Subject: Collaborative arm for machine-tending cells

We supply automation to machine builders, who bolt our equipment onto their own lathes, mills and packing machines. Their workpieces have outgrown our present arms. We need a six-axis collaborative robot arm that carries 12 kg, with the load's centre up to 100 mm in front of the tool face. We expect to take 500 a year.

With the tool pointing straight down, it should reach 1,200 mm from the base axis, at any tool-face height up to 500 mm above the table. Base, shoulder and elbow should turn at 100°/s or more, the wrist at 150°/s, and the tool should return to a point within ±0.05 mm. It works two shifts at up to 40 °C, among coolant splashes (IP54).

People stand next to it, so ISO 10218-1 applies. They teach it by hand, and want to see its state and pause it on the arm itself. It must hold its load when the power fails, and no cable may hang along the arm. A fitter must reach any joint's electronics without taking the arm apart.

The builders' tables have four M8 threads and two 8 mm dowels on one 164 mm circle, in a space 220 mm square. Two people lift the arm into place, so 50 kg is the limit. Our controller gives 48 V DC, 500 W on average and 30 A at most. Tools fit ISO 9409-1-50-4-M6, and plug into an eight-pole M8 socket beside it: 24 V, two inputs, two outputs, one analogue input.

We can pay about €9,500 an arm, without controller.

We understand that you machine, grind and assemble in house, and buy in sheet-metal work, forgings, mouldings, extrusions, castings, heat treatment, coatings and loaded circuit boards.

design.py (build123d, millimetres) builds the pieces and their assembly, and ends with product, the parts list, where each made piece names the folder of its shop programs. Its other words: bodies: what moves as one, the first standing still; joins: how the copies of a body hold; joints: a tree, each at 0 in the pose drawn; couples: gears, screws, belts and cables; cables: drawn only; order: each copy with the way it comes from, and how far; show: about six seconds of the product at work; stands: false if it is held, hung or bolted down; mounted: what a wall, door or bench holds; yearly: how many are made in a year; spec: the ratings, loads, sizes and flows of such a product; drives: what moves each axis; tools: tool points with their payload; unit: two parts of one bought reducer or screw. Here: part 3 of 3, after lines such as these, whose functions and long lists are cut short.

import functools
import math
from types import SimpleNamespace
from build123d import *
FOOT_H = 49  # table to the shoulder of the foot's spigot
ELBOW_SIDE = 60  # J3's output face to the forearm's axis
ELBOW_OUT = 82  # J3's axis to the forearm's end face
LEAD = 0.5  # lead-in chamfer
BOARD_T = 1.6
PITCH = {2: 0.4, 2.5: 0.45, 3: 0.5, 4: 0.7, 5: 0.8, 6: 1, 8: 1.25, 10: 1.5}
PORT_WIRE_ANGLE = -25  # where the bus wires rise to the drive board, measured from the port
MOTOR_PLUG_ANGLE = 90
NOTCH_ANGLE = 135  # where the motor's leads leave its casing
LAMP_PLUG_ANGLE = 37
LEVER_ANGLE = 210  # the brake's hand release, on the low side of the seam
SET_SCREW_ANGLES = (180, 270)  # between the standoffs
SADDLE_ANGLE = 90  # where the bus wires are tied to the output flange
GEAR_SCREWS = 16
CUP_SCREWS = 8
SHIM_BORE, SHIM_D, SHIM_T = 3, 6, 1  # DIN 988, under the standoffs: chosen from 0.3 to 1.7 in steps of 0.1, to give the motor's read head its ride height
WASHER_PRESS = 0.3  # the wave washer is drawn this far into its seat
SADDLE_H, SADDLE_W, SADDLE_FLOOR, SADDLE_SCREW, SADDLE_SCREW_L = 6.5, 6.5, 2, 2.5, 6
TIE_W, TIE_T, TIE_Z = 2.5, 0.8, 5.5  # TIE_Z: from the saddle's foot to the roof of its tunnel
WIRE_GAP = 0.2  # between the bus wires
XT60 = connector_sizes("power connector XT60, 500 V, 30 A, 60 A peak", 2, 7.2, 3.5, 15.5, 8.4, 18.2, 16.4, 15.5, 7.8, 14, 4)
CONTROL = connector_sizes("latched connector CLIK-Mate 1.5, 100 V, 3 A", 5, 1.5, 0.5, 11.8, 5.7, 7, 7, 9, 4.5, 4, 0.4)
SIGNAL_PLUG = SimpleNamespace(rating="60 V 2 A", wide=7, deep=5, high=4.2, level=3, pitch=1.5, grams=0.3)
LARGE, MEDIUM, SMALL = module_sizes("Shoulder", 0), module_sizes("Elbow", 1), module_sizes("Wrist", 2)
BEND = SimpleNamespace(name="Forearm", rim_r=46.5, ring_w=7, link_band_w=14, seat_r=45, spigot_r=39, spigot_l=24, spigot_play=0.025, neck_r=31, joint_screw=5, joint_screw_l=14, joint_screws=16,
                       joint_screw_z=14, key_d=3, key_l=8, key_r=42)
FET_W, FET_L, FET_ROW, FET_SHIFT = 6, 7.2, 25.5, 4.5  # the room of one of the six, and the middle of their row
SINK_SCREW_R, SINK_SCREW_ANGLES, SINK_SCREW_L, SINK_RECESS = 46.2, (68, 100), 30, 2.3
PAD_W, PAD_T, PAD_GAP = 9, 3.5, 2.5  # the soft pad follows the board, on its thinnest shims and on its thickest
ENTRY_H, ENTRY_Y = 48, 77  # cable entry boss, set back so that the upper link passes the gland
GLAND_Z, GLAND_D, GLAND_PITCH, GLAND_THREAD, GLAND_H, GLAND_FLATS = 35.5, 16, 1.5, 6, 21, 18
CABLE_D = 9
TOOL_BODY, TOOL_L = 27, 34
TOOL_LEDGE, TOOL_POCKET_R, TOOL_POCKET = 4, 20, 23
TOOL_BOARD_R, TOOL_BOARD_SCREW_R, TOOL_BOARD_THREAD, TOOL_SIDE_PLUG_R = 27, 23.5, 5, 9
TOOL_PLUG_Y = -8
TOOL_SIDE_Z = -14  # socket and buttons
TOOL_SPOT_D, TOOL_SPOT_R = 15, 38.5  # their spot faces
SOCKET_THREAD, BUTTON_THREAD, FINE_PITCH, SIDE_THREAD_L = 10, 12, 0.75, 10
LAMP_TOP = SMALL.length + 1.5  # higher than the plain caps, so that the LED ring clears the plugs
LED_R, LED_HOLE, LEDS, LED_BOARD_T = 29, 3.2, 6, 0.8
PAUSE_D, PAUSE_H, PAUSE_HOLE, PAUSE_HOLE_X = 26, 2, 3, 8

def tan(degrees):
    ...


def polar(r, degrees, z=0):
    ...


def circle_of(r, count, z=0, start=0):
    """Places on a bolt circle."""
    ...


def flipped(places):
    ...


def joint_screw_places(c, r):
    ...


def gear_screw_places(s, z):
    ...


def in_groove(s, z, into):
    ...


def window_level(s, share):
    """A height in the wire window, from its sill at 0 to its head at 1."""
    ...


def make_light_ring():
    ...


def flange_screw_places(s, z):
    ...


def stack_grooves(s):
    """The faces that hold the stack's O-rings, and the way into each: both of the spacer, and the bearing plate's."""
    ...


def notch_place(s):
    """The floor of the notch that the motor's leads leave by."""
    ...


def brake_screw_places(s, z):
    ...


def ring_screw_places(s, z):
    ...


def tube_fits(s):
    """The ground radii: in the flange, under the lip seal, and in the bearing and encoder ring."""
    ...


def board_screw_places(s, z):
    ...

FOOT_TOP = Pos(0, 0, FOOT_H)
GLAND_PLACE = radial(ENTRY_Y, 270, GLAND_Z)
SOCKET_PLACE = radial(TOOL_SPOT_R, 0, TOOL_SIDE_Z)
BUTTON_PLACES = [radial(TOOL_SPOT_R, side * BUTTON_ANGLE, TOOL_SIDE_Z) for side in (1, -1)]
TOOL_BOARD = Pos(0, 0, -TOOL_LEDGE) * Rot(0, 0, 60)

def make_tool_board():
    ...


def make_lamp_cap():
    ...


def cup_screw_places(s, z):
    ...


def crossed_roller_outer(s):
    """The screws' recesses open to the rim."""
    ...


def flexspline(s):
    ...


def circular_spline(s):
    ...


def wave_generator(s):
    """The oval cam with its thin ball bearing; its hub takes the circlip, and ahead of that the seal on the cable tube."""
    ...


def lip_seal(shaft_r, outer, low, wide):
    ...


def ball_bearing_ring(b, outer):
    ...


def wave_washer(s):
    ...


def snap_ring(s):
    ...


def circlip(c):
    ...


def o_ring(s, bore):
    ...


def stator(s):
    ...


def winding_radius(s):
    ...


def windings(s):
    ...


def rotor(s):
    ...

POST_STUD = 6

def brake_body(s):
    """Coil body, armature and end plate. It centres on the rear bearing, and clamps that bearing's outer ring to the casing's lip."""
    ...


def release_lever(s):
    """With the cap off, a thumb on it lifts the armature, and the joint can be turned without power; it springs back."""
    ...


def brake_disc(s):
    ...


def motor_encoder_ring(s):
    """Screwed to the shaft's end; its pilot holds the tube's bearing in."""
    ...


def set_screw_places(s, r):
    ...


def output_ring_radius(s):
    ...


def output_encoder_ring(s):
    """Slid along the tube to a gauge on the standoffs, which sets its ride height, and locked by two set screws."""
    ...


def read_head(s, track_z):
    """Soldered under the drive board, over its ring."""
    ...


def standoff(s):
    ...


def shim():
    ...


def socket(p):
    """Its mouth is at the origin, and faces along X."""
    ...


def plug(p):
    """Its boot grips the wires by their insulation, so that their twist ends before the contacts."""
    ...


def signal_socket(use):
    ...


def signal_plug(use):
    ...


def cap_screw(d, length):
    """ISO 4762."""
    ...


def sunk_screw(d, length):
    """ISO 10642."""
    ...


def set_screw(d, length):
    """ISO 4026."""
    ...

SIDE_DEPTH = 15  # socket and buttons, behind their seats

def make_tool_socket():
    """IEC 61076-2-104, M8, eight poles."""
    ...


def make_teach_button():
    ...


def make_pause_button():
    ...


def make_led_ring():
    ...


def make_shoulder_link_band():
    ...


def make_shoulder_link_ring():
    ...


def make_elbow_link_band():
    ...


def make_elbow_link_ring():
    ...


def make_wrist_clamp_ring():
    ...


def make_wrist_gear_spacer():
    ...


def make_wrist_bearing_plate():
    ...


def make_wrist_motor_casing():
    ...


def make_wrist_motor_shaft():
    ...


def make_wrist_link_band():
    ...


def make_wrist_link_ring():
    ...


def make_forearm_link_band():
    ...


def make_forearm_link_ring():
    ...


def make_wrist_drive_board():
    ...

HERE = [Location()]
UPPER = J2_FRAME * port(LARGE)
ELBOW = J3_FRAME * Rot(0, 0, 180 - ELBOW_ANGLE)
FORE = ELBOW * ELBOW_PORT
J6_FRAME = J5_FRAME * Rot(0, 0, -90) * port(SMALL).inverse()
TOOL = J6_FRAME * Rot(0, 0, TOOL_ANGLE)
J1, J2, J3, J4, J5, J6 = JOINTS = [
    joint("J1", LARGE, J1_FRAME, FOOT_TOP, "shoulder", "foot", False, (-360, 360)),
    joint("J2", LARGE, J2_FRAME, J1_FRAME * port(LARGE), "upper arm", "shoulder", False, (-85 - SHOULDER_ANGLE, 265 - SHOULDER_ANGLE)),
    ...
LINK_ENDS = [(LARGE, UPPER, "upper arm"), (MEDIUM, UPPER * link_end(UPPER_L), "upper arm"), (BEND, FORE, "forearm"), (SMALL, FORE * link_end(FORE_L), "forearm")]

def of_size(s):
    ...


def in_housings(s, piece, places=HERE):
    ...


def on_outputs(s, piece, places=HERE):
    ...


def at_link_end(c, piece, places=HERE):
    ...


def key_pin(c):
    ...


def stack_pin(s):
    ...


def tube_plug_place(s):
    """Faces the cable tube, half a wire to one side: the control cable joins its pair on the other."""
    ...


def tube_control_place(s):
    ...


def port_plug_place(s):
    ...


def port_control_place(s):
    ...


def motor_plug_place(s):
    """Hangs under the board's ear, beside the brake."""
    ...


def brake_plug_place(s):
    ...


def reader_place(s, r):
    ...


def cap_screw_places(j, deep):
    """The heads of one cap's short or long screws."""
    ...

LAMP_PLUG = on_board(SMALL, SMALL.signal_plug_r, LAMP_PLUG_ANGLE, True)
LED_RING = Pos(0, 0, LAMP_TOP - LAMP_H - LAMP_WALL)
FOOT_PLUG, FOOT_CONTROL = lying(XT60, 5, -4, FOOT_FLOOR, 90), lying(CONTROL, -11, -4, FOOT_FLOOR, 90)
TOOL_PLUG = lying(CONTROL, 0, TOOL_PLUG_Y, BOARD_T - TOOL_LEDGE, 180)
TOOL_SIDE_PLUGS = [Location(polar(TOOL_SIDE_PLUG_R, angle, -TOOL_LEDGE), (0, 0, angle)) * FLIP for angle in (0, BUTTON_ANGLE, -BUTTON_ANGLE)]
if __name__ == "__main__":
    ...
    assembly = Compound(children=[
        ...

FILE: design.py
        *in_housings(SMALL, crossed_roller_outer(SMALL)),  # Wrist roller bearing outer ring
        *on_outputs(SMALL, flexspline(SMALL)),  # Wrist flexspline
        *on_outputs(SMALL, make_wrist_clamp_ring()),  # Wrist clamp ring
        *on_outputs(SMALL, cap_screw(SMALL.cup_screw, SMALL.cup_screw_l), cup_screw_places(SMALL, SMALL.clamp_z + SMALL.clamp_t)),  # Wrist flexspline screw
        *in_housings(SMALL, circular_spline(SMALL)),  # Wrist circular spline
        *in_housings(SMALL, wave_generator(SMALL)),  # Wrist wave generator
        *in_housings(SMALL, make_wrist_gear_spacer()),  # Wrist gear spacer
        *in_housings(SMALL, o_ring(SMALL, SMALL.stack_o_ring), [in_groove(SMALL, *face) for face in stack_grooves(SMALL)]),  # Wrist stack O-ring
        *in_housings(SMALL, stack_pin(SMALL)),  # Wrist stack pin
        *in_housings(SMALL, cap_screw(SMALL.gear_screw, SMALL.gear_screw_l), flipped(gear_screw_places(SMALL, SMALL.gear_screw_z))),  # Wrist gear screw
        *in_housings(SMALL, circlip(SMALL.clip), [Pos(0, 0, SMALL.clip_z - SMALL.clip.t)]),  # Wrist circlip
        *in_housings(SMALL, lip_seal(SMALL.tube_r, SMALL.tube_seal_r, SMALL.tube_seal_z, SMALL.tube_seal_w)),  # Wrist tube seal
        *in_housings(SMALL, make_wrist_bearing_plate()),  # Wrist bearing plate
        *in_housings(SMALL, lip_seal(SMALL.front.bore_r, SMALL.seal_r, SMALL.plate_z + SMALL.lip_t, SMALL.seal_w)),  # Wrist shaft seal
        *in_housings(SMALL, make_wrist_motor_casing()),  # Wrist motor casing
        *in_housings(SMALL, make_wrist_motor_shaft()),  # Wrist motor shaft
        *in_housings(SMALL, ball_bearing_ring(SMALL.front, False), [Pos(0, 0, SMALL.front_z)]),  # Wrist ball bearing inner ring
        *in_housings(SMALL, ball_bearing_ring(SMALL.front, True), [Pos(0, 0, SMALL.front_z)]),  # Wrist ball bearing outer ring
        *in_housings(SMALL, wave_washer(SMALL), [Pos(0, 0, SMALL.washer_z - WASHER_PRESS)]),  # Wrist wave washer
        *in_housings(SMALL, ball_bearing_ring(SMALL.rear, False), [Pos(0, 0, SMALL.rear_z)]),  # Wrist locating bearing inner ring
        *in_housings(SMALL, ball_bearing_ring(SMALL.rear, True), [Pos(0, 0, SMALL.rear_z)]),  # Wrist locating bearing outer ring
        *in_housings(SMALL, snap_ring(SMALL)),  # Wrist snap ring
        *in_housings(SMALL, ball_bearing_ring(SMALL.steady, False), [Pos(0, 0, SMALL.steady_z)]),  # Wrist tube bearing inner ring
        *in_housings(SMALL, ball_bearing_ring(SMALL.steady, True), [Pos(0, 0, SMALL.steady_z)]),  # Wrist tube bearing outer ring
        *in_housings(SMALL, stator(SMALL)),  # Wrist stator
        *in_housings(SMALL, windings(SMALL)),  # Wrist windings
        *in_housings(SMALL, rotor(SMALL)),  # Wrist rotor
        *in_housings(SMALL, brake_body(SMALL)),  # Wrist brake body
        *in_housings(SMALL, brake_disc(SMALL)),  # Wrist brake disc
        *in_housings(SMALL, release_lever(SMALL), [Rot(0, 0, LEVER_ANGLE)]),  # Wrist brake release lever
        *in_housings(SMALL, cap_screw(SMALL.small_screw, SMALL.brake_screw_l), brake_screw_places(SMALL, SMALL.brake_end)),  # Wrist brake screw
        *in_housings(SMALL, motor_encoder_ring(SMALL)),  # Wrist motor encoder ring
        *in_housings(SMALL, sunk_screw(SMALL.ring_screw, SMALL.ring_screw_l), ring_screw_places(SMALL, SMALL.motor_track_z)),  # Wrist encoder screw
        *in_housings(SMALL, output_encoder_ring(SMALL)),  # Wrist output encoder ring
        *in_housings(SMALL, set_screw(SMALL.ring_screw, SMALL.set_screw_l), set_screw_places(SMALL, tube_fits(SMALL)[2] + SMALL.set_screw_l)),  # Wrist set screw
        *in_housings(SMALL, read_head(SMALL, SMALL.motor_track_z), [reader_place(SMALL, SMALL.motor_track_r)]),  # Wrist motor encoder read head
        *in_housings(SMALL, read_head(SMALL, SMALL.output_track_z), [reader_place(SMALL, SMALL.output_track_r)]),  # Wrist output encoder read head
        *in_housings(SMALL, shim(), board_screw_places(SMALL, SMALL.brake_end)),  # Wrist standoff shim
        *in_housings(SMALL, standoff(SMALL), board_screw_places(SMALL, SMALL.brake_end + SHIM_T)),  # Wrist standoff
        *in_housings(SMALL, make_wrist_drive_board(), [Pos(0, 0, SMALL.board_z)]),  # Wrist drive board
        *in_housings(SMALL, cap_screw(SMALL.small_screw, SMALL.board_screw_l), board_screw_places(SMALL, SMALL.board_z + BOARD_T)),  # Wrist board screw
        *in_housings(SMALL, socket(SMALL.plug), [port_plug_place(SMALL)]),  # Wrist bus socket
        *in_housings(SMALL, plug(SMALL.plug), [port_plug_place(SMALL)]),  # Wrist bus plug
        *in_housings(SMALL, socket(CONTROL), [port_control_place(SMALL)]),  # Wrist bus control socket
        *in_housings(SMALL, plug(CONTROL), [port_control_place(SMALL)]),  # Wrist bus control plug
        *[j.frame * tube_plug_place(SMALL) * socket(SMALL.plug) for j in (J4, J5)],  # Wrist tube socket
        *[j.frame * tube_plug_place(SMALL) * plug(SMALL.plug) for j in (J4, J5)],  # Wrist tube plug
        *in_housings(SMALL, socket(CONTROL), [tube_control_place(SMALL)]),  # Wrist tube control socket
        *in_housings(SMALL, plug(CONTROL), [tube_control_place(SMALL)]),  # Wrist tube control plug
        *in_housings(SMALL, socket(SMALL.motor_plug), [motor_plug_place(SMALL)]),  # Wrist motor socket

        *in_housings(SMALL, plug(SMALL.motor_plug), [motor_plug_place(SMALL)]),  # Wrist motor plug
        *in_housings(SMALL, signal_socket("brake"), [brake_plug_place(SMALL)]),  # Wrist brake socket
        *in_housings(SMALL, signal_plug("brake"), [brake_plug_place(SMALL)]),  # Wrist brake plug
        *at_link_end(LARGE, make_shoulder_link_ring()),  # Shoulder link ring
        *at_link_end(LARGE, make_shoulder_link_band()),  # Shoulder link band
        *at_link_end(LARGE, sunk_screw(LARGE.joint_screw, LARGE.joint_screw_l), joint_screw_places(LARGE, LARGE.seat_r)),  # Shoulder link screw
        *at_link_end(LARGE, key_pin(LARGE)),  # Shoulder link dowel
        *at_link_end(MEDIUM, make_elbow_link_ring()),  # Elbow link ring
        *at_link_end(MEDIUM, make_elbow_link_band()),  # Elbow link band
        *at_link_end(MEDIUM, sunk_screw(MEDIUM.joint_screw, MEDIUM.joint_screw_l), joint_screw_places(MEDIUM, MEDIUM.seat_r)),  # Elbow link screw
        *at_link_end(MEDIUM, key_pin(MEDIUM)),  # Elbow link dowel
        *at_link_end(BEND, make_forearm_link_ring()),  # Forearm link ring
        *at_link_end(BEND, make_forearm_link_band()),  # Forearm link band
        *at_link_end(BEND, sunk_screw(BEND.joint_screw, BEND.joint_screw_l), joint_screw_places(BEND, BEND.seat_r)),  # Forearm link screw
        *at_link_end(BEND, key_pin(BEND)),  # Forearm link dowel
        *at_link_end(SMALL, make_wrist_link_ring()),  # Wrist link ring
        *at_link_end(SMALL, make_wrist_link_band()),  # Wrist link band
        *at_link_end(SMALL, sunk_screw(SMALL.joint_screw, SMALL.joint_screw_l), joint_screw_places(SMALL, SMALL.seat_r)),  # Wrist link screw
        *at_link_end(SMALL, key_pin(SMALL)),  # Wrist link dowel
        J6_FRAME * make_lamp_cap(),  # Lamp cap-1
        J6_FRAME * make_light_ring(),  # Light ring-1
        J6_FRAME * LED_RING * make_led_ring(),  # LED ring-1
        J6_FRAME * Pos(0, 0, LAMP_TOP - SMALL.dish_h) * make_pause_button(),  # Pause button-1
        J6_FRAME * LAMP_PLUG * signal_socket("lamp"),  # Lamp socket-1
        J6_FRAME * LAMP_PLUG * signal_plug("lamp"),  # Lamp plug-1
        TOOL * TOOL_BOARD * make_tool_board(),  # Tool board-1
        *[TOOL * TOOL_BOARD * place * cap_screw(SMALL.small_screw, SMALL.board_screw_l) for place in circle_of(TOOL_BOARD_SCREW_R, 3, BOARD_T)],  # Tool board screw
        TOOL * TOOL_PLUG * socket(CONTROL),  # Tool bus socket-1
        TOOL * TOOL_PLUG * plug(CONTROL),  # Tool bus plug-1
        TOOL * TOOL_SIDE_PLUGS[0] * signal_socket("signal"),  # Tool signal socket-1
        TOOL * TOOL_SIDE_PLUGS[0] * signal_plug("signal"),  # Tool signal plug-1
        *[TOOL * place * signal_socket("button") for place in TOOL_SIDE_PLUGS[1:]],  # Tool button socket
        *[TOOL * place * signal_plug("button") for place in TOOL_SIDE_PLUGS[1:]],  # Tool button plug
        TOOL * SOCKET_PLACE * make_tool_socket(),  # Tool connector-1
        *[TOOL * place * make_teach_button() for place in BUTTON_PLACES],  # Teach button
    ])


# ================================================================ pieces
RED, GREY, BRIGHT = "#8a1c2b paint", "#b4b6b9 paint", "bright anodised aluminium"
CASTING, BAR = "aluminium A356", "aluminium 6061-T6"
SHAFT_STEEL, RING_STEEL = "alloy steel 42CrMo4", "steel C45"


def made(name, material, finish, folder=None):
    return {name: {"folder": folder or name.lower().replace(" ", "_"), "material": material, "finish": finish}}


def bought(name, sold_as, material, finish, grams, **more):
    return {name: {"bought": sold_as, "material": material, "finish": finish, "grams": grams, **more}}


def screw(name, d, length, standard="ISO4762"):
    """Class 12.9, countersunk 10.9. All are set with thread locker, which also seals those that reach the grease; those of the caps have a nylon patch instead, since locker crazes PC."""
    return {name: {"bought": f"{standard} M{d}x{length}"}}


def threads(d, places, depth, male=False, pitch=None):
    return [{"male": male, "d": d, "pitch": pitch or PITCH[d], "from": list(p.position), "to": list((p * Pos(0, 0, depth)).position)} for p in places]


def pin(name, d, length):
    return {name: {"bought": f"ISO2338 {d}x{length}"}}


def pair(name, sold_as, material, finish, grams):
    return bought(f"{name} socket", sold_as, material, finish, grams) | bought(f"{name} plug", sold_as, material, finish, grams)


def connector(name, p, mounting="right-angle board socket"):
    material, finish = ("PA66, tinned bronze", "white plastic") if p is CONTROL else ("PA66, gilt brass", "yellow plastic")
    return pair(name, f"{p.name}, {p.poles} poles, {mounting} and cable plug", material, finish, p.grams)


def signal_connector(name, use, poles):
    return pair(name, f"latched wire-to-board connector, {use} coding, {poles} poles, {SIGNAL_PLUG.rating}", "PA66, tinned brass", "white plastic", SIGNAL_PLUG.grams)


def ball_bearing(name, b):
    sold_as = f"thin section ball bearing {2 * b.bore_r:g} x {2 * b.outer_r:g} x {b.wide}, radial, sealed"
    return bought(f"{name} inner ring", sold_as, "bearing steel", "ground steel", b.grams / 2) | bought(f"{name} outer ring", sold_as, "bearing steel", "ground steel", b.grams / 2)


def module_pieces(s):
    n, g, m, ring_r = s.name, s.grams, s.small_screw, output_ring_radius(s)
    gear = f"strain wave reducer, high-torque hollow cup component set {s.gear_size}, {s.ratio} to 1, {s.gear_torque} N m"
    rollers = f"bolted crossed roller bearing {2 * s.pilot_r} x {2 * s.gear_r} x {s.spacer_z - s.web_z:g}, sealed"
    motor = f"frameless torque motor {2 * s.stator_r} x {s.stack}, bore {2 * s.rotor_bore_r:g}, 48 V, {s.motor_torque} N m"
    brake = f"spring-applied brake {s.brake_torque} N m, 24 V {s.brake_watts} W, hollow, {2 * s.brake_r} x {s.brake_end - s.brake_z:g}, with hand release lever"
    inner_threads = threads(s.flange_screw, flange_screw_places(s, s.web_z), s.spacer_z - s.web_z) + threads(s.cup_screw, cup_screw_places(s, s.boss_z), s.web_z - s.boss_z)
    return {
        **made(f"{n} housing", CASTING, RED), **made(f"{n} cap", "PC", GREY), **made(f"{n} gasket", "foam", "grey rubber"), **made(f"{n} sliding ring", "PTFE", "dark grey plastic"),
        **made(f"{n} output flange", BAR, BRIGHT), **made(f"{n} joint band", "rubber NBR", "black rubber"), **made(f"{n} cable tube", SHAFT_STEEL, "blackened steel"),
        **made(f"{n} clamp ring", RING_STEEL, "blackened steel"), **made(f"{n} gear spacer", BAR, "aluminium"), **made(f"{n} bearing plate", BAR, "aluminium"), **made(f"{n} motor casing", BAR, "aluminium"),
        **made(f"{n} motor shaft", SHAFT_STEEL, "blackened steel"), **made(f"{n} drive board", "FR4", "green"),
        **screw(f"{n} short cap screw", s.cap_screw, s.cap_screw_lengths[0]), **screw(f"{n} long cap screw", s.cap_screw, s.cap_screw_lengths[1]),
        **screw(f"{n} coupling screw", s.joint_screw, s.joint_screw_l, "ISO10642"), **screw(f"{n} flange screw", s.flange_screw, s.flange_screw_l),
        **screw(f"{n} flexspline screw", s.cup_screw, s.cup_screw_l), **screw(f"{n} gear screw", s.gear_screw, s.gear_screw_l),
        **screw(f"{n} brake screw", m, s.brake_screw_l), **screw(f"{n} board screw", m, s.board_screw_l), **screw(f"{n} saddle screw", SADDLE_SCREW, SADDLE_SCREW_L),
        **screw(f"{n} encoder screw", s.ring_screw, s.ring_screw_l, "ISO10642"), **screw(f"{n} set screw", s.ring_screw, s.set_screw_l, "ISO4026"),
        **pin(f"{n} dowel", s.dowel_d, s.dowel_l), **pin(f"{n} coupling dowel", s.key_d, s.key_l), **pin(f"{n} stack pin", s.stack_pin_d, s.stack_pin_l),
        f"{n} stack O-ring": {"bought": f"ORING {s.stack_o_ring}x{s.cord}", "material": "rubber NBR"}, f"{n} flange O-ring": {"bought": f"ORING {s.flange_o_ring}x{s.cord}", "material": "rubber NBR"},
        **bought(f"{n} roller bearing inner ring", rollers, "bearing steel", "ground steel", g["inner ring"], threads=inner_threads),
        **bought(f"{n} roller bearing outer ring", rollers, "bearing steel", "ground steel", g["outer ring"]),
        **bought(f"{n} flexspline", gear, "alloy steel", "bright steel", g["cup"]), **bought(f"{n} circular spline", gear, "ductile iron", "grey steel", g["ring gear"]),
        **bought(f"{n} wave generator", gear, "bearing steel", "bright steel", g["cam"]),
        **bought(f"{n} circlip", f"shaft circlip DIN 471 {s.clip.shaft} x {s.clip.t}, groove {s.clip.groove} x {s.clip.groove_w}", "spring steel", "blackened steel", s.clip.grams, flexible=True),
        **bought(f"{n} tube seal", f"lip seal {2 * s.tube_r} x {2 * s.tube_seal_r:g} x {s.tube_seal_w}", "rubber NBR", "green rubber", g["tube seal"]),
        **bought(f"{n} shaft seal", f"lip seal G {2 * s.front.bore_r:g} x {2 * s.seal_r:g} x {s.seal_w}", "rubber NBR", "green rubber", 2),
        **ball_bearing(f"{n} ball bearing", s.front), **ball_bearing(f"{n} locating bearing", s.rear), **ball_bearing(f"{n} tube bearing", s.steady),
        **bought(f"{n} wave washer", f"wave spring washer for a bearing of {2 * s.front.outer_r:g}, {25 if s is SMALL else 75} N", "spring steel", "bright steel", g["washer"], flexible=True),
        **bought(f"{n} snap ring", f"snap ring SW {2 * s.rear.bore_r:g}, a circlip without lugs", "spring steel", "blackened steel", g["snap ring"], flexible=True),
        **bought(f"{n} stator", motor, "laminated silicon steel", "steel", g["stack"]), **bought(f"{n} windings", motor, "copper, potted", "copper", g["windings"]),
        **bought(f"{n} rotor", motor, "steel ring with neodymium magnets", "nickel", g["rotor"]),
        **bought(f"{n} brake body", brake, "mild steel S235", "zinc steel", g["brake"], threads=threads(m, board_screw_places(s, s.brake_end), -POST_STUD - 1.5)),
        **bought(f"{n} brake disc", brake, "steel hub, disc with linings", "black linings", g["disc"]), **bought(f"{n} brake release lever", brake, "mild steel S235", "yellow paint", g["lever"]),
        **bought(f"{n} motor encoder ring", f"magnetic encoder ring {2 * s.motor_track_r + s.track_w:g}, 17 bit, screwed on", "mild steel S235", "blackened steel", g["motor ring"]),
        **bought(f"{n} output encoder ring", f"magnetic encoder ring {2 * ring_r:g}, absolute 20 bit, with set-screw hub", "mild steel S235", "blackened steel", g["output ring"],
                 threads=threads(s.ring_screw, set_screw_places(s, ring_r), s.steady.bore_r - ring_r)),
        **bought(f"{n} motor encoder read head", "magnetic encoder read head on a riser, surface mount, 3.3 V, SPI", "epoxy", "black plastic", 0.4),
        **bought(f"{n} output encoder read head", "magnetic encoder read head, absolute, surface mount, 3.3 V, SPI", "epoxy", "black plastic", 0.1),
        **bought(f"{n} standoff", f"male-female hexagon standoff M{m} x {s.post_h} + {POST_STUD}, {s.post_flats} across flats, brass", "brass", "brass", 1.5,
                 threads=threads(m, [Pos(0, 0, -0.75)], 0.75 - POST_STUD, True) + threads(m, [Pos(0, 0, s.post_h)], 1.5 - s.post_h)),
        **bought(f"{n} standoff shim", f"shim ring {SHIM_BORE} x {SHIM_D} x {SHIM_T}, steel, DIN 988", "steel", "bright steel", 0.17),
        **connector(f"{n} bus", s.plug), **connector(f"{n} bus control", CONTROL), **connector(f"{n} tube", s.plug), **connector(f"{n} tube control", CONTROL),
        **connector(f"{n} motor", s.motor_plug, "upright board socket"), **signal_connector(f"{n} brake", "brake", 2),
        **bought(f"{n} tie saddle", f"cable tie saddle for an M{SADDLE_SCREW} screw, {SADDLE_H} high", "PA66", "white plastic", 0.3),
        **bought(f"{n} cable tie", f"cable tie {TIE_W} x 100, nylon, 80 N", "PA66", "black plastic", 0.1, flexible=True),
    }


def link_end_pieces(c):
    return {**made(f"{c.name} link ring", BAR, BRIGHT), **made(f"{c.name} link band", "rubber NBR", "black rubber"), **screw(f"{c.name} link screw", c.joint_screw, c.joint_screw_l, "ISO10642"),
            **pin(f"{c.name} link dowel", c.key_d, c.key_l)}


PIECES = {
    **made("Foot", CASTING, GREY), **made("Upper link", CASTING, GREY), **made("Elbow bend", CASTING, GREY), **made("Forearm", CASTING, GREY),
    **made("Tool flange", BAR, "satin anodised aluminium"), **made("Tool board", "FR4", "green"), **made("Lamp cap", "PC", GREY), **made("Light ring", "PC", "#cfd2d6 plastic"),
    **module_pieces(LARGE), **module_pieces(MEDIUM), **module_pieces(SMALL), **link_end_pieces(LARGE), **link_end_pieces(MEDIUM), **link_end_pieces(BEND), **link_end_pieces(SMALL),
    **bought("Cable gland", "brass cable gland M16 x 1.5, cable 5 to 9 mm, IP68", "brass", "nickel", 26, threads=threads(GLAND_D, HERE, -GLAND_THREAD, True, GLAND_PITCH)),
    **bought("Tool connector", "circular connector M8 A, 8 pins, panel, front mount, 30 V, 1.5 A", "brass", "brass", 7, threads=threads(SOCKET_THREAD, HERE, -7, True, FINE_PITCH)),
    **bought("Teach button", "short panel push button 12 mm, momentary, sealed, 24 V 0.1 A", "stainless steel 304", "stainless steel", 6, threads=threads(BUTTON_THREAD, HERE, -8, True, FINE_PITCH)),
    **bought("Pause button", "self-adhesive membrane push button 26 mm, 24 V 0.05 A", "polyester", "#b4b6b9 plastic", 1.5),
    **bought("LED ring", "ring of six green status LEDs with their resistors, 3.3 V 0.2 W", "FR4", "white", 1.5),
    **signal_connector("Lamp", "lamp", 4), **connector("Tool bus", CONTROL), **signal_connector("Tool signal", "signal", 8), **signal_connector("Tool button", "button", 2),
    **connector("Foot bus", XT60, "cable socket on an adhesive base"), **connector("Foot control", CONTROL, "cable socket on an adhesive base"),
    **made("Heat sink", BAR, "aluminium"), **screw("Heat sink screw", LARGE.small_screw, SINK_SCREW_L),
    **bought("Gap pad", f"soft insulating thermal gap pad {6 * FET_W} x {PAD_W} x {PAD_T}, 5 W/mK, self-adhesive", "silicone", "blue rubber", 3.5),
    **screw("Tool board screw", SMALL.small_screw, SMALL.board_screw_l),
}


# ================================================================ bodies and joins
def copies(j, kind):
    """The names of one joint's copies of a piece."""
    s, deep = j.s, len(cap_screw_places(j, True))
    each = {"short cap screw": 3 - deep, "long cap screw": deep, "coupling screw": s.joint_screws, "flange screw": s.flange_screws, "flexspline screw": CUP_SCREWS, "gear screw": GEAR_SCREWS,
            "stack O-ring": 3, "encoder screw": 3, "set screw": len(SET_SCREW_ANGLES), "brake screw": 3, "standoff shim": 3, "standoff": 3, "board screw": 3}.get(kind, 1)
    if kind == "cap" and j is J6:
        return ["Lamp cap-1"]
    if kind in ("tube socket", "tube plug") and j is J6:  # no motor lies beyond it
        return []
    return [f"{s.name} {kind}-{of_size(s).index(j) * each + i + 1}" for i in range(each)]


def one(j, kind):
    return copies(j, kind)[0]


def several(j, *kinds):
    return [name for kind in kinds for name in copies(j, kind)]


def numbered(name, count):
    return [f"{name}-{i + 1}" for i in range(count)]


def heat_sink_copies(j):
    """Sink, screws and pad: only J1 and J2 need them. J3's board loses 3 W and a wrist's 2 W, which warms them by 25 and 35 K."""
    k = JOINTS.index(j)
    return [[f"Heat sink-{k + 1}"], numbered("Heat sink screw", 4)[2 * k : 2 * k + 2], [f"Gap pad-{k + 1}"]] if j.s is LARGE else []


LYING_SOCKETS = ("bus socket", "bus control socket", "tube socket", "tube control socket")
WITH_HOUSING = ("housing", "cap", "gasket", "short cap screw", "long cap screw", "sliding ring", "roller bearing outer ring", "circular spline", "gear spacer", "stack O-ring", "stack pin", "gear screw",
                "bearing plate", "shaft seal", "motor casing", "ball bearing outer ring", "locating bearing outer ring", "wave washer", "stator", "windings", "brake body", "brake release lever",
                "brake screw", "motor encoder read head", "output encoder read head", "standoff shim", "standoff", "drive board", "board screw", *LYING_SOCKETS, "bus plug", "bus control plug",
                "tube plug", "tube control plug", "motor socket", "motor plug", "brake socket", "brake plug")
WITH_OUTPUT = ("output flange", "joint band", "cable tube", "coupling screw", "coupling dowel", "flange screw", "flange O-ring", "dowel", "tie saddle", "saddle screw", "cable tie",
               "roller bearing inner ring", "flexspline", "clamp ring", "flexspline screw", "tube bearing inner ring", "output encoder ring", "set screw")
WITH_ROTOR = ("motor shaft", "rotor", "wave generator", "circlip", "tube seal", "ball bearing inner ring", "locating bearing inner ring", "snap ring", "tube bearing outer ring", "brake disc",
              "motor encoder ring", "encoder screw")

# Each coupling's dowel, the piece with the spigot that it is pressed into, and that spigot's shoulder
KEYS = [*[(one(j, "coupling dowel"), host, j.output) for j, host in zip(JOINTS, ("Foot-1", one(J1, "housing"), "Elbow bend-1", one(J5, "housing"), one(J6, "housing"), "Tool flange-1"))],
        *[(f"{c.name} link dowel-1", host, end) for (c, end, _), host in zip(LINK_ENDS, (one(J2, "housing"), one(J3, "housing"), "Elbow bend-1", one(J4, "housing")))]]
TOOL_SIDE_SOCKETS, TOOL_SIDE_MATES = (["Tool signal " + kind + "-1", *numbered("Tool button " + kind, 2)] for kind in ("socket", "plug"))
FOOT_SOCKETS = ["Foot bus socket-1", "Foot control socket-1"]

BODIES = {
    "foot": ["Foot-1", "Cable gland-1", *FOOT_SOCKETS, "Foot bus plug-1", "Foot control plug-1"], "shoulder": [], "upper arm": ["Upper link-1"], "forearm": ["Elbow bend-1", "Forearm-1"], "wrist 1": [],
    "wrist 2": ["Light ring-1", "LED ring-1", "Pause button-1", "Lamp socket-1", "Lamp plug-1"],
    "tool": ["Tool flange-1", "Tool board-1", "Tool bus socket-1", "Tool bus plug-1", "Tool connector-1", *numbered("Teach button", 2), *numbered("Tool board screw", 3),
             *TOOL_SIDE_SOCKETS, *TOOL_SIDE_MATES],
}
JOINS = [["Light ring-1", "Lamp cap-1", "glue"], ["LED ring-1", "Lamp cap-1", "glue"], ["Pause button-1", "Lamp cap-1", "glue"], ["Lamp socket-1", one(J6, "drive board"), "solder"],
         *[[name, "Tool board-1", "solder"] for name in ("Tool bus socket-1", *TOOL_SIDE_SOCKETS)], *[[name, "Foot-1", "glue"] for name in FOOT_SOCKETS], *[[key, host, "press"] for key, host, _ in KEYS]]
for j in JOINTS:
    BODIES[j.housing_body] += several(j, *WITH_HOUSING) + sum(heat_sink_copies(j), [])
    BODIES[j.output_body] += several(j, *WITH_OUTPUT)
    BODIES[j.rotor_body] = several(j, *WITH_ROTOR)
    for kinds, onto, how in ((["stator"], "motor casing", "glue"), (["rotor"], "motor shaft", "glue"), (["cable tube"], "output flange", "glue"), (["gasket"], "housing", "glue"),
                             (["wave generator", "ball bearing inner ring", "locating bearing inner ring"], "motor shaft", "press"), (["shaft seal"], "bearing plate", "press"),
                             (["tube seal"], "wave generator", "press"), (["joint band"], "output flange", "press"), (["dowel"], "roller bearing inner ring", "press"),
                             (["stack pin"], "housing", "press"), (["cable tie"], "tie saddle", "tie"),
                             (["motor encoder read head", "output encoder read head", *LYING_SOCKETS, "motor socket", "brake socket"], "drive board", "solder")):
        JOINS += [[name, one(j, onto), how] for name in several(j, *kinds)]
JOINS += [[pad, sink, "glue"] for pad, sink in zip(numbered("Gap pad", 2), numbered("Heat sink", 2))]
for c, _, body in LINK_ENDS:
    link_name = "Upper link-1" if body == "upper arm" else "Forearm-1"
    BODIES[body] += [f"{c.name} link ring-1", f"{c.name} link band-1", f"{c.name} link dowel-1", *numbered(f"{c.name} link screw", c.joint_screws)]
    JOINS += [[f"{c.name} link ring-1", link_name, "glue"], [f"{c.name} link band-1", link_name, "press"]]


# ================================================================ order of assembly
MATE = 40  # travel that frees a spigot


def way(place, sign=1):
    return list(Plane(place).z_dir * sign)


def put(names, place, sign, travel):
    return {"put": names, "from": way(place, sign), "travel": travel}


def plug_in(names, place, p):
    """Down in front of a lying socket, and into it."""
    mouth = Plane(place)
    return [{"put": [name], "path": [list(mouth.x_dir * (p.nose + LEAD)), list(mouth.z_dir * 2 * MATE)]} for name in names]


def press_keys(piece):
    return [put([key], shoulder, 1, 30) for key, host, shoulder in KEYS if host == piece]


def module_steps(j):
    """One joint, built and tested on the bench with its wire set. The housing stands mouth up and takes the rings one by one over the stack pin; the O-rings are greased into their grooves.
    The shaft is turned by its tail while the cup slides over the cam. The brake comes after that, from the rear, so that only the motor's leads pass the ledge, laid back in their notch.
    The standoffs' shims are chosen from two depth readings: from the standoffs down to the motor encoder ring, and from the board down to its read head.
    The motor's plug is mated with the board held above its place, on the slack of its leads. The wire set is threaded through the tube before its second plugs are fitted.
    Screws undo all that a repair must reach: with the output ring's set screws slack, flange and tube draw out and bare the gear screws."""
    s, n = j.s, j.name
    front = lambda names, travel=s.length: put(names, j.frame, -1, travel)
    rear = lambda names, travel=s.length / 2: put(names, j.frame, 1, travel)
    rings = lambda bearing: several(j, f"{bearing} inner ring", f"{bearing} outer ring")
    o_rings, lamp = [[name] for name in copies(j, "stack O-ring")], [rear(["Lamp socket-1"])] if j is J6 else []
    set_screws = [put([name], j.frame * place, 1, 2 * s.set_screw_l) for name, place in zip(copies(j, "set screw"), set_screw_places(s, s.tube_r))]
    return [
        {"group": f"{n} shaft", "steps": [{"put": copies(j, "motor shaft")}, front(copies(j, "rotor")), front(rings("ball bearing"))]},
        {"group": f"{n} plate", "steps": [{"put": copies(j, "bearing plate")}, rear(copies(j, "shaft seal")), rear(copies(j, "wave washer")), front(o_rings[2])]},
        {"group": f"{n} motor", "steps": [{"put": copies(j, "motor casing")}, front(several(j, "stator", "windings")), front([f"@{n} shaft"]), front([f"@{n} plate"]), rear(rings("locating bearing")),
                                          {"put": copies(j, "snap ring"), "in_place": "opened"}, front(copies(j, "wave generator")), {"put": copies(j, "circlip"), "in_place": "opened"},
                                          front(copies(j, "tube seal")), rear(rings("tube bearing"))]},
        {"group": f"{n} spacer", "steps": [{"put": copies(j, "gear spacer")}, front(o_rings[0]), rear(o_rings[1])]},
        {"group": f"{n} output", "steps": [{"put": rings("roller bearing")}, rear(copies(j, "flexspline")), rear(copies(j, "clamp ring")), rear(copies(j, "flexspline screw")), front(copies(j, "dowel"))]},
        {"group": f"{n} flange", "steps": [{"put": copies(j, "output flange")}, rear(copies(j, "flange O-ring")), front(copies(j, "cable tube")), front(copies(j, "tie saddle")), front(copies(j, "saddle screw"))]},
        {"group": f"{n} board", "steps": [{"put": copies(j, "drive board")}, front(several(j, "motor encoder read head", "output encoder read head", "motor socket")),
                                          rear(several(j, *LYING_SOCKETS, "brake socket")), *lamp, front(copies(j, "motor plug"))]},
        {"group": n, "steps": [{"put": copies(j, "housing")}, *press_keys(one(j, "housing")), front(copies(j, "stack pin")), front([f"@{n} motor"]), front(copies(j, "circular spline")),
                               front([f"@{n} spacer"]), front([f"@{n} output"]), front(copies(j, "gear screw")), front(copies(j, "sliding ring")), front([f"@{n} flange"]), front(copies(j, "flange screw")),
                               rear(several(j, "brake body", "brake disc", "brake release lever")), rear(copies(j, "brake screw")), rear(copies(j, "motor encoder ring")), rear(copies(j, "encoder screw")),
                               rear(copies(j, "standoff shim")), rear(copies(j, "standoff")), rear(copies(j, "output encoder ring")), *set_screws, *map(rear, heat_sink_copies(j)),
                               rear([f"@{n} board"]), rear(copies(j, "board screw")), rear(copies(j, "brake plug")), *plug_in(copies(j, "tube control plug"), j.frame * tube_control_place(s), CONTROL),
                               *plug_in(copies(j, "tube plug"), j.frame * tube_plug_place(s), s.plug), {"put": copies(j, "cable tie"), "in_place": "tied"}]},
    ]


def screw_ring(c, place, names):
    return [put([name], place * hole, 1, c.joint_screw_l + 4) for name, hole in zip(names, joint_screw_places(c, c.seat_r))]


def couple_joint(j):
    return [*screw_ring(j.s, j.output, copies(j, "coupling screw")), {"put": copies(j, "joint band"), "in_place": "opened"}]


def couple_link(k):
    c, end, _ = LINK_ENDS[k]
    return [*screw_ring(c, end, numbered(f"{c.name} link screw", c.joint_screws)), {"put": [f"{c.name} link band-1"], "in_place": "opened"}]


def link_group(name, k):
    return {"group": name, "steps": [{"put": [f"{name}-1"]}, *[put([f"{c.name} link ring-1"], end, -1, 20) for c, end, _ in LINK_ENDS[k : k + 2]]]}


def close_cap(j):
    """The neighbour's bus plugs have come up through the port's window."""
    s, lamp = j.s, [["Lamp plug-1"]] * (j is J6)
    return [*plug_in(copies(j, "bus plug"), j.frame * port_plug_place(s), s.plug), *plug_in(copies(j, "bus control plug"), j.frame * port_control_place(s), CONTROL),
            *[put(names, j.frame, 1, 50) for names in (*lamp, copies(j, "gasket"), ["@lamp"] if lamp else copies(j, "cap"), several(j, "short cap screw", "long cap screw"))]]


# The plugs in the tool flange and in the foot are mated on their service loops, just before the spigot is seated
ORDER = [
    *[step for j in JOINTS for step in module_steps(j)], link_group("Upper link", 0), link_group("Forearm", 2),
    {"group": "lamp", "steps": [{"put": ["Lamp cap-1"]}, put(["Light ring-1", "Pause button-1"], J6_FRAME, 1, 20), put(["LED ring-1"], J6_FRAME, -1, 40)]},
    {"group": "tool board", "steps": [{"put": ["Tool board-1"]}, put(["Tool bus socket-1"], TOOL, 1, 20), put(TOOL_SIDE_SOCKETS, TOOL, -1, 20), put(TOOL_SIDE_MATES, TOOL, -1, 20)]},
    {"group": "tool", "steps": [{"put": ["Tool flange-1"]}, *press_keys("Tool flange-1"), put(["Tool connector-1"], TOOL * SOCKET_PLACE, 1, 25),
                                *[put([name], TOOL * place, 1, 25) for name, place in zip(numbered("Teach button", 2), BUTTON_PLACES)],
                                put(["@tool board"], TOOL, 1, MATE), put(numbered("Tool board screw", 3), TOOL, 1, MATE), *plug_in(["Tool bus plug-1"], TOOL * TOOL_PLUG, CONTROL)]},
    {"group": "bend", "steps": [{"put": ["Elbow bend-1"]}, *press_keys("Elbow bend-1")]},
    {"put": ["Foot-1"]}, *press_keys("Foot-1"), put(["Cable gland-1"], GLAND_PLACE, 1, 20), put(FOOT_SOCKETS, FOOT_TOP, 1, 2 * MATE),
    *plug_in(["Foot bus plug-1"], FOOT_PLUG, XT60), *plug_in(["Foot control plug-1"], FOOT_CONTROL, CONTROL),
    put(["@J1"], J1.output, 1, MATE), *couple_joint(J1), put(["@J2"], J2.output, 1, MATE), *couple_joint(J2),
    put(["@Upper link"], UPPER, 1, MATE), *couple_link(0), put(["@J3"], UPPER, 1, MATE), *couple_link(1),
    put(["@bend"], ELBOW, -1, MATE), *couple_joint(J3), put(["@Forearm"], FORE, 1, MATE), *couple_link(2), put(["@J4"], FORE, 1, MATE), *couple_link(3),
    put(["@J5"], J4.output, -1, MATE), *couple_joint(J4), put(["@J6"], J5.output, -1, MATE), *couple_joint(J5), put(["@tool"], TOOL, -1, MATE), *couple_joint(J6),
    *[step for j in JOINTS for step in close_cap(j)],
]


# ================================================================ wires, but for the base cable
BUS_COLOURS = ("red plastic", "black plastic", "white plastic")  # +48 V, 0 V, the four-core control cable
PHASE_COLOURS = ("yellow plastic", "green plastic", "blue plastic")
BRAKE_WIRE_D, SIGNAL_WIRE_D, TOOL_BUNDLE_D = 1.2, 0.7, 1.4
BEND_RADIUS = 3.15  # in diameters
LOOP_STEP = 30  # degrees between a slack loop's corners
LAMP_LOOP_R, LAMP_LOOP_DEPTH, TOOL_LOOP_R = 18, 5, 18.5
SERVICE_R, SERVICE_Z, SERVICE_END = 26, 1.4, 17  # the tool lead's loop after its tie, and where it turns in to its plug
FOOT_LOOP_R, FOOT_FAN_Y = 44, 32  # J1's loop in the foot, and where it parts for its plugs
PLUG_STRAIGHT = 2  # of wire behind a plug


def on(body, place, *points, step=None):
    """Corners of a run, as (body, point, step). Where wires are held side by side, `step` leads from the middle one to the next."""
    spot = lambda point: (place * Pos(Vector(point))).position
    return [(body, spot(point), step and spot(step) - place.position) for point in points]


def course(d, corners, pitch=0):
    """The straights between corners, rounded at each, as (body, point, heading, step); wires beside it, `pitch` away, need wider bends."""
    ways, marks = [(b[1] - a[1]).normalized() for a, b in zip(corners, corners[1:])], []
    for (body, point, step), before, after in zip(corners, ways[:1] + ways, ways + ways[-1:]):
        turn = before.get_angle(after)
        back = (BEND_RADIUS * d + (0 if step else pitch)) * tan(turn / 2)
        marks += [(body, point - before * back, before, step), (body, point + after * back, after, step)] if turn > 8 else [(body, point, (before + after).normalized(), step)]
    return marks


def cable(d, finish, marks):
    return {"d": d, "finish": finish, "through": [[body, list(point), list(heading.normalized())] for body, point, heading, *_ in marks]}


def wire(d, finish, corners):
    return cable(d, finish, course(d, corners))


def twisted(marks, half_turns):
    """Each mark's step to the next wire, and its drift. Between the places where they are held, the wires twist evenly and as little as they can; the longest stretch takes `half_turns` more."""
    held, steps, drifts = [i for i, mark in enumerate(marks) if mark[3]], [marks[0][3]], [Vector()]
    longest = max(zip(held, held[1:]), key=lambda ends: (marks[ends[0]][1] - marks[ends[1]][1]).length)
    for first, last in zip(held, held[1:]):
        step, far, carried = steps[-1], 0, []
        for (_, a, before, _), (_, b, after, _) in zip(marks[first:last], marks[first + 1 :]):
            step, far = step - (before + after) * (step.dot(after) / (1 + before.dot(after))), far + (b - a).length
            carried.append((step, far, after))
        twist = (step.get_signed_angle(marks[last][3], after) + 90) % 180 - 90
        twist -= math.copysign(180 * half_turns, twist) * ((first, last) == longest)
        for step, at, heading in carried:
            steps.append(step.rotate(Axis((0, 0, 0), heading), twist * at / far))
            drifts.append(heading.cross(steps[-1]) * math.radians(twist) / far * (at < far))
    return steps, drifts


def bus(d, start, finish):
    """Three wires along two runs that meet end to end. A run is its three leads from their plugs, and the corners that they then follow side by side."""
    (heads, outward), (tails, inward) = start, finish
    marks = course(d, outward + inward[::-1], d + WIRE_GAP)
    steps, drifts = max((twisted(marks, half_turns) for half_turns in (0, 1)), key=lambda laid: laid[0][-1].dot(marks[-1][3]))
    middles = [[(body, point + step * k, heading + drift * k) for (body, point, heading, _), step, drift in zip(marks, steps, drifts)] for k in (-1, 0, 1)]
    return [cable(d, colour, course(d, head)[:-1] + middle + course(d, tail[::-1])[1:]) for colour, head, middle, tail in zip(BUS_COLOURS, heads, middles, tails)]


def bus_poles(p, power, control):
    """Where +48 V, 0 V and the control cable meet the mouths of their two sockets: 0 V lies next to the control cable."""
    side = math.copysign(p.pitch / 2, (power.inverse() * control).position.Y)
    return [power * Pos(0, -side, 0), power * Pos(0, side, 0), control]


def leads(body, frame, p, power, control, corners, heading, straight=0):
    """Each of the three from its plug to its own corner, which it leaves along `heading`."""
    backs = [[(pole * Pos(grip + far, 0, 0)).position for far in sorted({0, straight})] for pole, grip in zip(bus_poles(p, power, control), (p.grip, p.grip, CONTROL.grip))]
    return [on(body, frame, *back, corner, corner + Vector(heading)) for back, corner in zip(backs, corners)]


def abreast(middle, step):
    return [middle + step * k for k in (-1, 0, 1)]


def plug_level(s):
    return s.board_z + BOARD_T + s.plug.high / 2


def loop_z(s):
    return s.socket_z - SADDLE_H - s.bus_d / 2


def loop_corners(r, z, first, last):
    """Clockwise, round a circle of radius r."""
    return [polar(r / math.cos(math.radians(LOOP_STEP / 2)), angle, z) for angle in range(first, last, -LOOP_STEP)]


def past_tie(s, x):
    return (x, s.loop_r, loop_z(s))


def tube_run(j, *beyond):
    """From the plugs on the board through the cable tube, three quarters round the coupling's hollow, and under the tie to the points beyond."""
    s, z, pitch, housing, output = j.s, loop_z(j.s), j.s.bus_d + WIRE_GAP, (j.housing_body, j.frame), (j.output_body, j.output)
    step, turn = polar(pitch, s.tube_plug_angle + 90), polar(1.05 * s.loop_r, -42, z)
    return (leads(*housing, s.plug, tube_plug_place(s), tube_control_place(s), abreast(Vector(0, 0, plug_level(s)), step), (0, 0, -1)),
            on(*housing, (0, 0, s.brake_end), step=step) + on(*housing, (0, 0, s.bottom_z), (0, 0, s.stack_z), (0, 0, s.ring_z)) + on(*output, (0, 0, s.spacer_z))
            + on(*output, (0, 0, z), step=(0, pitch, 0)) + on(*output, (turn.X, 0, z), turn, *loop_corners(s.loop_r, z, -75, SADDLE_ANGLE - 360))
            + on(*output, past_tie(s, -SADDLE_W / 2), past_tie(s, SADDLE_W / 2), step=polar(pitch, SADDLE_ANGLE)) + on(*output, *beyond))


def port_corners(s):
    """Where the wires from the port's plugs turn down past the board's edge."""
    return abreast(polar(s.wire_r, PORT_WIRE_ANGLE, plug_level(s)), polar(s.plug.pitch, PORT_WIRE_ANGLE + 90))


def window_run(j, d, *beyond):
    """From the plugs on the board, down beside the motor to the window, and through it to the points beyond."""
    s, housing = j.s, (j.housing_body, j.frame)
    low = polar(s.wire_r, PORT_WIRE_ANGLE, window_level(s, 0.6))
    return (leads(*housing, s.plug, port_plug_place(s), port_control_place(s), port_corners(s), (0, 0, -1), PLUG_STRAIGHT),
            on(*housing, low + Vector(0, 0, (BEND_RADIUS + 0.6) * d), step=polar(d + WIRE_GAP, PORT_WIRE_ANGLE + 90)) + on(*housing, low, *beyond))


def link_run(j, d):
    s = j.s
    return window_run(j, d, (s.barrel_r + 2, 0, window_level(s, 0.3)), *[(s.port_x + k * s.spigot_l, 0, s.port_z) for k in (2, 4, 12)])


def joint_to_joint(j, neighbour):
    s = neighbour.s
    return bus(s.bus_d, tube_run(j, past_tie(s, 0.45 * s.loop_r)), window_run(neighbour, s.bus_d, (s.barrel_r + 3.5, -s.window_w / 4, window_level(s, 0.42))))


def foot_runs():
    """J1's wires come down in a full turn round the foot's hollow, and part for their plugs; the base cable's cores go to the sockets."""
    d, r, foot, level = LARGE.bus_d, FOOT_LOOP_R, ("foot", Location()), FOOT_PLUG.position.Z
    poles, step = bus_poles(XT60, FOOT_PLUG, FOOT_CONTROL), Vector(0, -d - WIRE_GAP, 0)
    down = tube_run(J1, past_tie(LARGE, r / 3), polar(r, 25, 3), polar(r, -30), polar(r, -90), polar(r, -140, -8), polar(r, -185, level + 8 - FOOT_H), (-0.75 * r, FOOT_FAN_Y, level - FOOT_H))
    corners = [Vector(pole.position.X, FOOT_FAN_Y, level) + step * k for k, pole in zip((-1, 0, 1), poles)]
    fan = leads(*foot, XT60, FOOT_PLUG, FOOT_CONTROL, corners, (-1, 0, 0)), on(*foot, (-r / 2, FOOT_FAN_Y, level), step=step)
    backs = [(pole * Pos(-p.body, 0, 0)).position for pole, p in zip(poles, (XT60, XT60, CONTROL))]
    cores = [on(*foot, (-k * d, GLAND_THREAD - ENTRY_Y, GLAND_Z), (-k * d, -r, GLAND_Z), (back.X, -XT60.body - 4 * d, back.Z), back) for k, back in zip((-1, 0, 1), backs)]
    return bus(d, down, fan) + [wire(d, colour, core) for colour, core in zip(BUS_COLOURS, cores)]


def elbow_run():
    r = MEDIUM.loop_r
    return tube_run(J3, past_tie(MEDIUM, r / 2), (r, 0, -ELBOW_SIDE), (ELBOW_OUT, 0, -ELBOW_SIDE))


def service_end():
    """The tool lead's last corners, under the twist loop to its plug."""
    y, z = TOOL_PLUG_Y, TOOL_PLUG.position.Z
    return [(-SERVICE_END, -math.sqrt(SERVICE_R**2 - SERVICE_END**2), z), (-SERVICE_END, y, z), (-CONTROL.grip, y, z)]


def tool_lead():
    """One four-core cable from J6's control plug. Its service loop after the tie lets the tool flange stand 100 off, to be plugged in or out."""
    s = SMALL
    _, corners = tube_run(J6, past_tie(s, s.loop_r / 3), *loop_corners(SERVICE_R, SERVICE_Z, 45, -120), *service_end())
    return wire(s.bus_d, BUS_COLOURS[2], on("wrist 2", J6_FRAME * tube_control_place(s), (CONTROL.grip, 0, 0), (CONTROL.grip + s.tube_control_r, 0, 0)) + corners)


def motor_lead(j, k, colour):
    """From the plug down beside the motor, round to the notch and up into it. This slack lets the board be lifted 20 or more, and unplugged."""
    s, pitch = j.s, j.s.phase_d + 2 * WIRE_GAP
    back, entry = (motor_plug_place(s) * Pos(s.motor_plug.grip, -k * s.motor_plug.pitch, 0)).position, notch_place(s).Z + s.winding_h / 3
    low, aside = entry - 2 * BEND_RADIUS * s.phase_d - (k + 1) * pitch - WIRE_GAP, polar(k * pitch, NOTCH_ANGLE + 90)
    return wire(s.phase_d, colour, on(j.housing_body, j.frame, back, (back.X, back.Y, low), polar(s.wire_r, (MOTOR_PLUG_ANGLE + NOTCH_ANGLE) / 2, low), polar(s.wire_r, NOTCH_ANGLE, low) + aside,
                                      polar(s.wire_r, NOTCH_ANGLE, entry) + aside, polar(winding_radius(s), NOTCH_ANGLE, entry) + aside))


def signal_exit(k):
    return (SIGNAL_PLUG.deep / 2, k * SIGNAL_PLUG.pitch, SIGNAL_PLUG.level)

def brake_lead(j, k, colour):
    """From the plug over the board's edge, and down to the coil."""
    s, (_, side, level) = j.s, signal_exit(k)
    out, drop = s.wire_r - s.signal_plug_r, s.brake_z + 3 - s.board_z - BOARD_T
    return wire(BRAKE_WIRE_D, colour, on(j.housing_body, j.frame * brake_plug_place(s), signal_exit(k), (out, side, level), (out, side, drop), (s.brake_r - s.signal_plug_r, side, drop)))


def drive_wires(j):
    return [motor_lead(j, k, colour) for k, colour in zip((-1, 0, 1), PHASE_COLOURS)] + [brake_lead(j, k, colour) for k, colour in zip((-0.5, 0.5), BUS_COLOURS)]


def lamp_wire(k, colour, last, *end):
    """From the lamp plug round under the cap to the angle `last`, and on to its end: the loop lets the cap be lifted and unplugged."""
    r, z = LAMP_LOOP_R - k, LAMP_TOP - LAMP_LOOP_DEPTH
    loop = [polar(r, angle, z) for angle in (LAMP_PLUG_ANGLE + 16 + 2 * k, *range(90, last + 1, LOOP_STEP))]
    return wire(SIGNAL_WIRE_D, colour, on("wrist 2", J6_FRAME * LAMP_PLUG, signal_exit(k), (SMALL.signal_plug_r - r, *signal_exit(k)[1:])) + on("wrist 2", J6_FRAME, *loop, *end))


def lamp_wires():
    lands, deck = LED_RING.position.Z - LED_BOARD_T, LAMP_TOP - SMALL.dish_h
    leds = [(k, last, polar(LAMP_LOOP_R + 4, last + 20, lands + 0.5), polar(LED_R - 2.5, last + 20, lands)) for k, last in ((-1.5, 240), (-0.5, 270))]
    pause = [(k, 300, (x, 0, LAMP_TOP - LAMP_LOOP_DEPTH), (x, 0, deck)) for k, x in ((0.5, PAUSE_HOLE_X + 0.8), (1.5, PAUSE_HOLE_X - 0.8))]
    return [lamp_wire(k, colour, *rest) for (k, *rest), colour in zip(leds + pause, BUS_COLOURS[:2] * 2)]


def tool_wire(place, d, k, colour):
    """Once round the pocket on the way to the socket or button: the loop lets the tool board be lifted and unplugged."""
    p, side, drop, r = SIGNAL_PLUG, k * SIGNAL_PLUG.pitch, -TOOL_SIDE_Z - TOOL_LEDGE, TOOL_LOOP_R + 1.2 * k
    loop = [polar(r, -45 * i, p.level + 2 + (drop - p.level - 2) * (i - 1) / 7) - Vector(TOOL_SIDE_PLUG_R, 0, 0) for i in range(1, 8)]
    turn, end = r - TOOL_SIDE_PLUG_R, TOOL_SPOT_R - SIDE_DEPTH - TOOL_SIDE_PLUG_R
    return wire(d, colour, on("tool", TOOL * place, signal_exit(k), (turn, side, p.level), *loop, (turn, side, drop), (end, side, drop)))


BASE_CABLE = on("foot", Location(), (0, GLAND_THREAD - ENTRY_Y, GLAND_Z), (0, -ENTRY_Y - GLAND_H - 16, GLAND_Z), (-4, -160, CABLE_D / 2), (-14, -195, CABLE_D / 2), (-70, -235, CABLE_D / 2))

# Rails. The base cable brings three from the controller, which holds the mains supply, their fuses and the braking resistor, and the CAN pair:
#     It is 2.5 mm2 PTFE wire on XT60 plugs to J3. There a slow 15 A fuse on the board guards the wrist's 1.5 mm2 wire and XT30 plugs: three drives of 4.5 A, and 9 A for a second.
#   SAFE, 48 V 3 A, switched by the stop circuit: feeds all brakes, and each drive board's 12 V 0.3 A converter for the gate drivers. No board has a way from +48V to it.
#     With the brakes held it gives 0.9 A on average; 1.9 A if all six pulled in together.
#   AUX, 48 V 1 A, on through a stop: feeds each drive board's 3.3 V 0.3 A converter for controller, CAN, read heads and LEDs, and the tool board's 24 V 1 A for the tool, with its 3.3 V.
#   CAN, SAFE and AUX are a four-core cable on 3 A control plugs. From J6 to the tool board it carries CAN, AUX and 0 V, and there is no power pair.
# Motors: each on its own board's three half bridges, by three phase wires (J1, J2 22 A, 33 A peak, MR60 plug; J3 11 A, 24 A peak, and wrist 4.5 A, 9 A peak, MR30 plug).
# Brakes: 15, 12 and 8 W at 24 V, each by two wires between two switches on its board. The upper one pulses SAFE to 24 V for 0.2 s, one joint after another, and then holds at 12 V.
#   The lower one opens by itself once SAFE falls under 37 V: the coil empties into a 58 V clamp, and the brake bites within 0.03 s. Without power each is released by its lever, under the cap.
# Encoders: two read heads soldered under each drive board, on its SPI bus. They count on through a stop; each board stores its joint's turn at shut-down, and takes the nearest at the start.
# LED ring and pause button: J6's board, by the lamp plug.
# Tool connector and the two teach buttons: the tool board, by three signal plugs.
# Stop button: on the controller's handset. The drives brake at their peak torque, which takes J2 up to 0.5 s, and after 0.6 s its two channels open SAFE and +48V; a drive's fault opens them at once:
#   the gate drivers die and the brakes close, whatever the firmware does and whatever a turning motor feeds back.
# Each joint has its own wire set of fine-stranded cores, tested on the bench, and the upper link has one; its free plugs pass the next port's window, or mate in the foot.
#   The set is gripped by the boots of the board's plugs and tied to the output flange; the tube and the slack loop between them take the twist, over 370 mm in J1 and 220 mm in the wrist.
CABLES = [
    wire(CABLE_D, "light grey plastic", BASE_CABLE), *foot_runs(), *joint_to_joint(J2, J1), *bus(LARGE.bus_d, link_run(J2, LARGE.bus_d), link_run(J3, LARGE.bus_d)),
    *bus(MEDIUM.bus_d, elbow_run(), link_run(J4, MEDIUM.bus_d)), *joint_to_joint(J4, J5), *joint_to_joint(J5, J6), tool_lead(), *[lead for j in JOINTS for lead in drive_wires(j)], *lamp_wires(),
    tool_wire(TOOL_SIDE_PLUGS[0], TOOL_BUNDLE_D, 0, "grey plastic"), *[tool_wire(place, SIGNAL_WIRE_D, k, colour) for place in TOOL_SIDE_PLUGS[1:] for k, colour in zip((-0.5, 0.5), BUS_COLOURS)],
]

product = {
    "name": "Six-axis collaborative robot arm, 12 kg",
    "yearly": 500,
    "pieces": PIECES,
    "bodies": BODIES,
    "joins": JOINS,
    "joints": [
        *[{"name": j.name, "type": "hinge", "on": j.housing_body if j.outward else j.output_body, "moves": j.output_body if j.outward else j.housing_body,
           "at": list((j.frame * Pos(0, 0, j.s.web_z)).position), "axis": way(j.frame), "range": list(j.span)} for j in JOINTS],
        *[{"name": j.rotor_body, "type": "hinge", "on": j.housing_body, "moves": j.rotor_body, "at": list((j.frame * Pos(0, 0, j.s.stack_z)).position), "axis": way(j.frame)} for j in JOINTS],
    ],
    "couples": [{"follows": j.rotor_body, "drive": j.name, "ratio": -j.s.ratio if j.outward else j.s.ratio, "between": [one(j, "wave generator"), one(j, "flexspline")], "unit": True} for j in JOINTS],
    "drives": [{"joint": j.name, "by": [one(j, "stator"), one(j, "rotor")], "rated": j.s.rated, "peak": j.s.peak, "speed": j.s.speed, "brake": True} for j in JOINTS],
    "tools": [{"on": "Tool flange-1", "at": list((TOOL * Pos(0, 0, -TOOL_L)).position), "payload_kg": 12}],
    "cables": CABLES,
    "order": ORDER,
    "show": [
        {"move": {"J2": -35, "J3": 10, "J4": -25}, "seconds": 1.2},
        {"move": {"J2": -10, "J3": 35, "J4": 25, "J6": 90}, "seconds": 1},
        {"move": {"J1": 120, "J5": 70, "J6": 360}, "seconds": 1.6},
        {"move": {"J2": -30, "J3": 0, "J4": -30, "J5": 0}, "seconds": 1},
        {"move": {"J1": 0, "J2": 0, "J4": 0, "J6": 0}, "seconds": 2},
    ],
    "stands": False,
    "mounted": ["Foot-1"],  # by the stand's four M8 bolts and two dowels
    "spec": {"grams": 41000, "volts": 48, "watts": 500, "ip": 54, "mates": [["Tool flange-1", "PCD 50"]]},
}
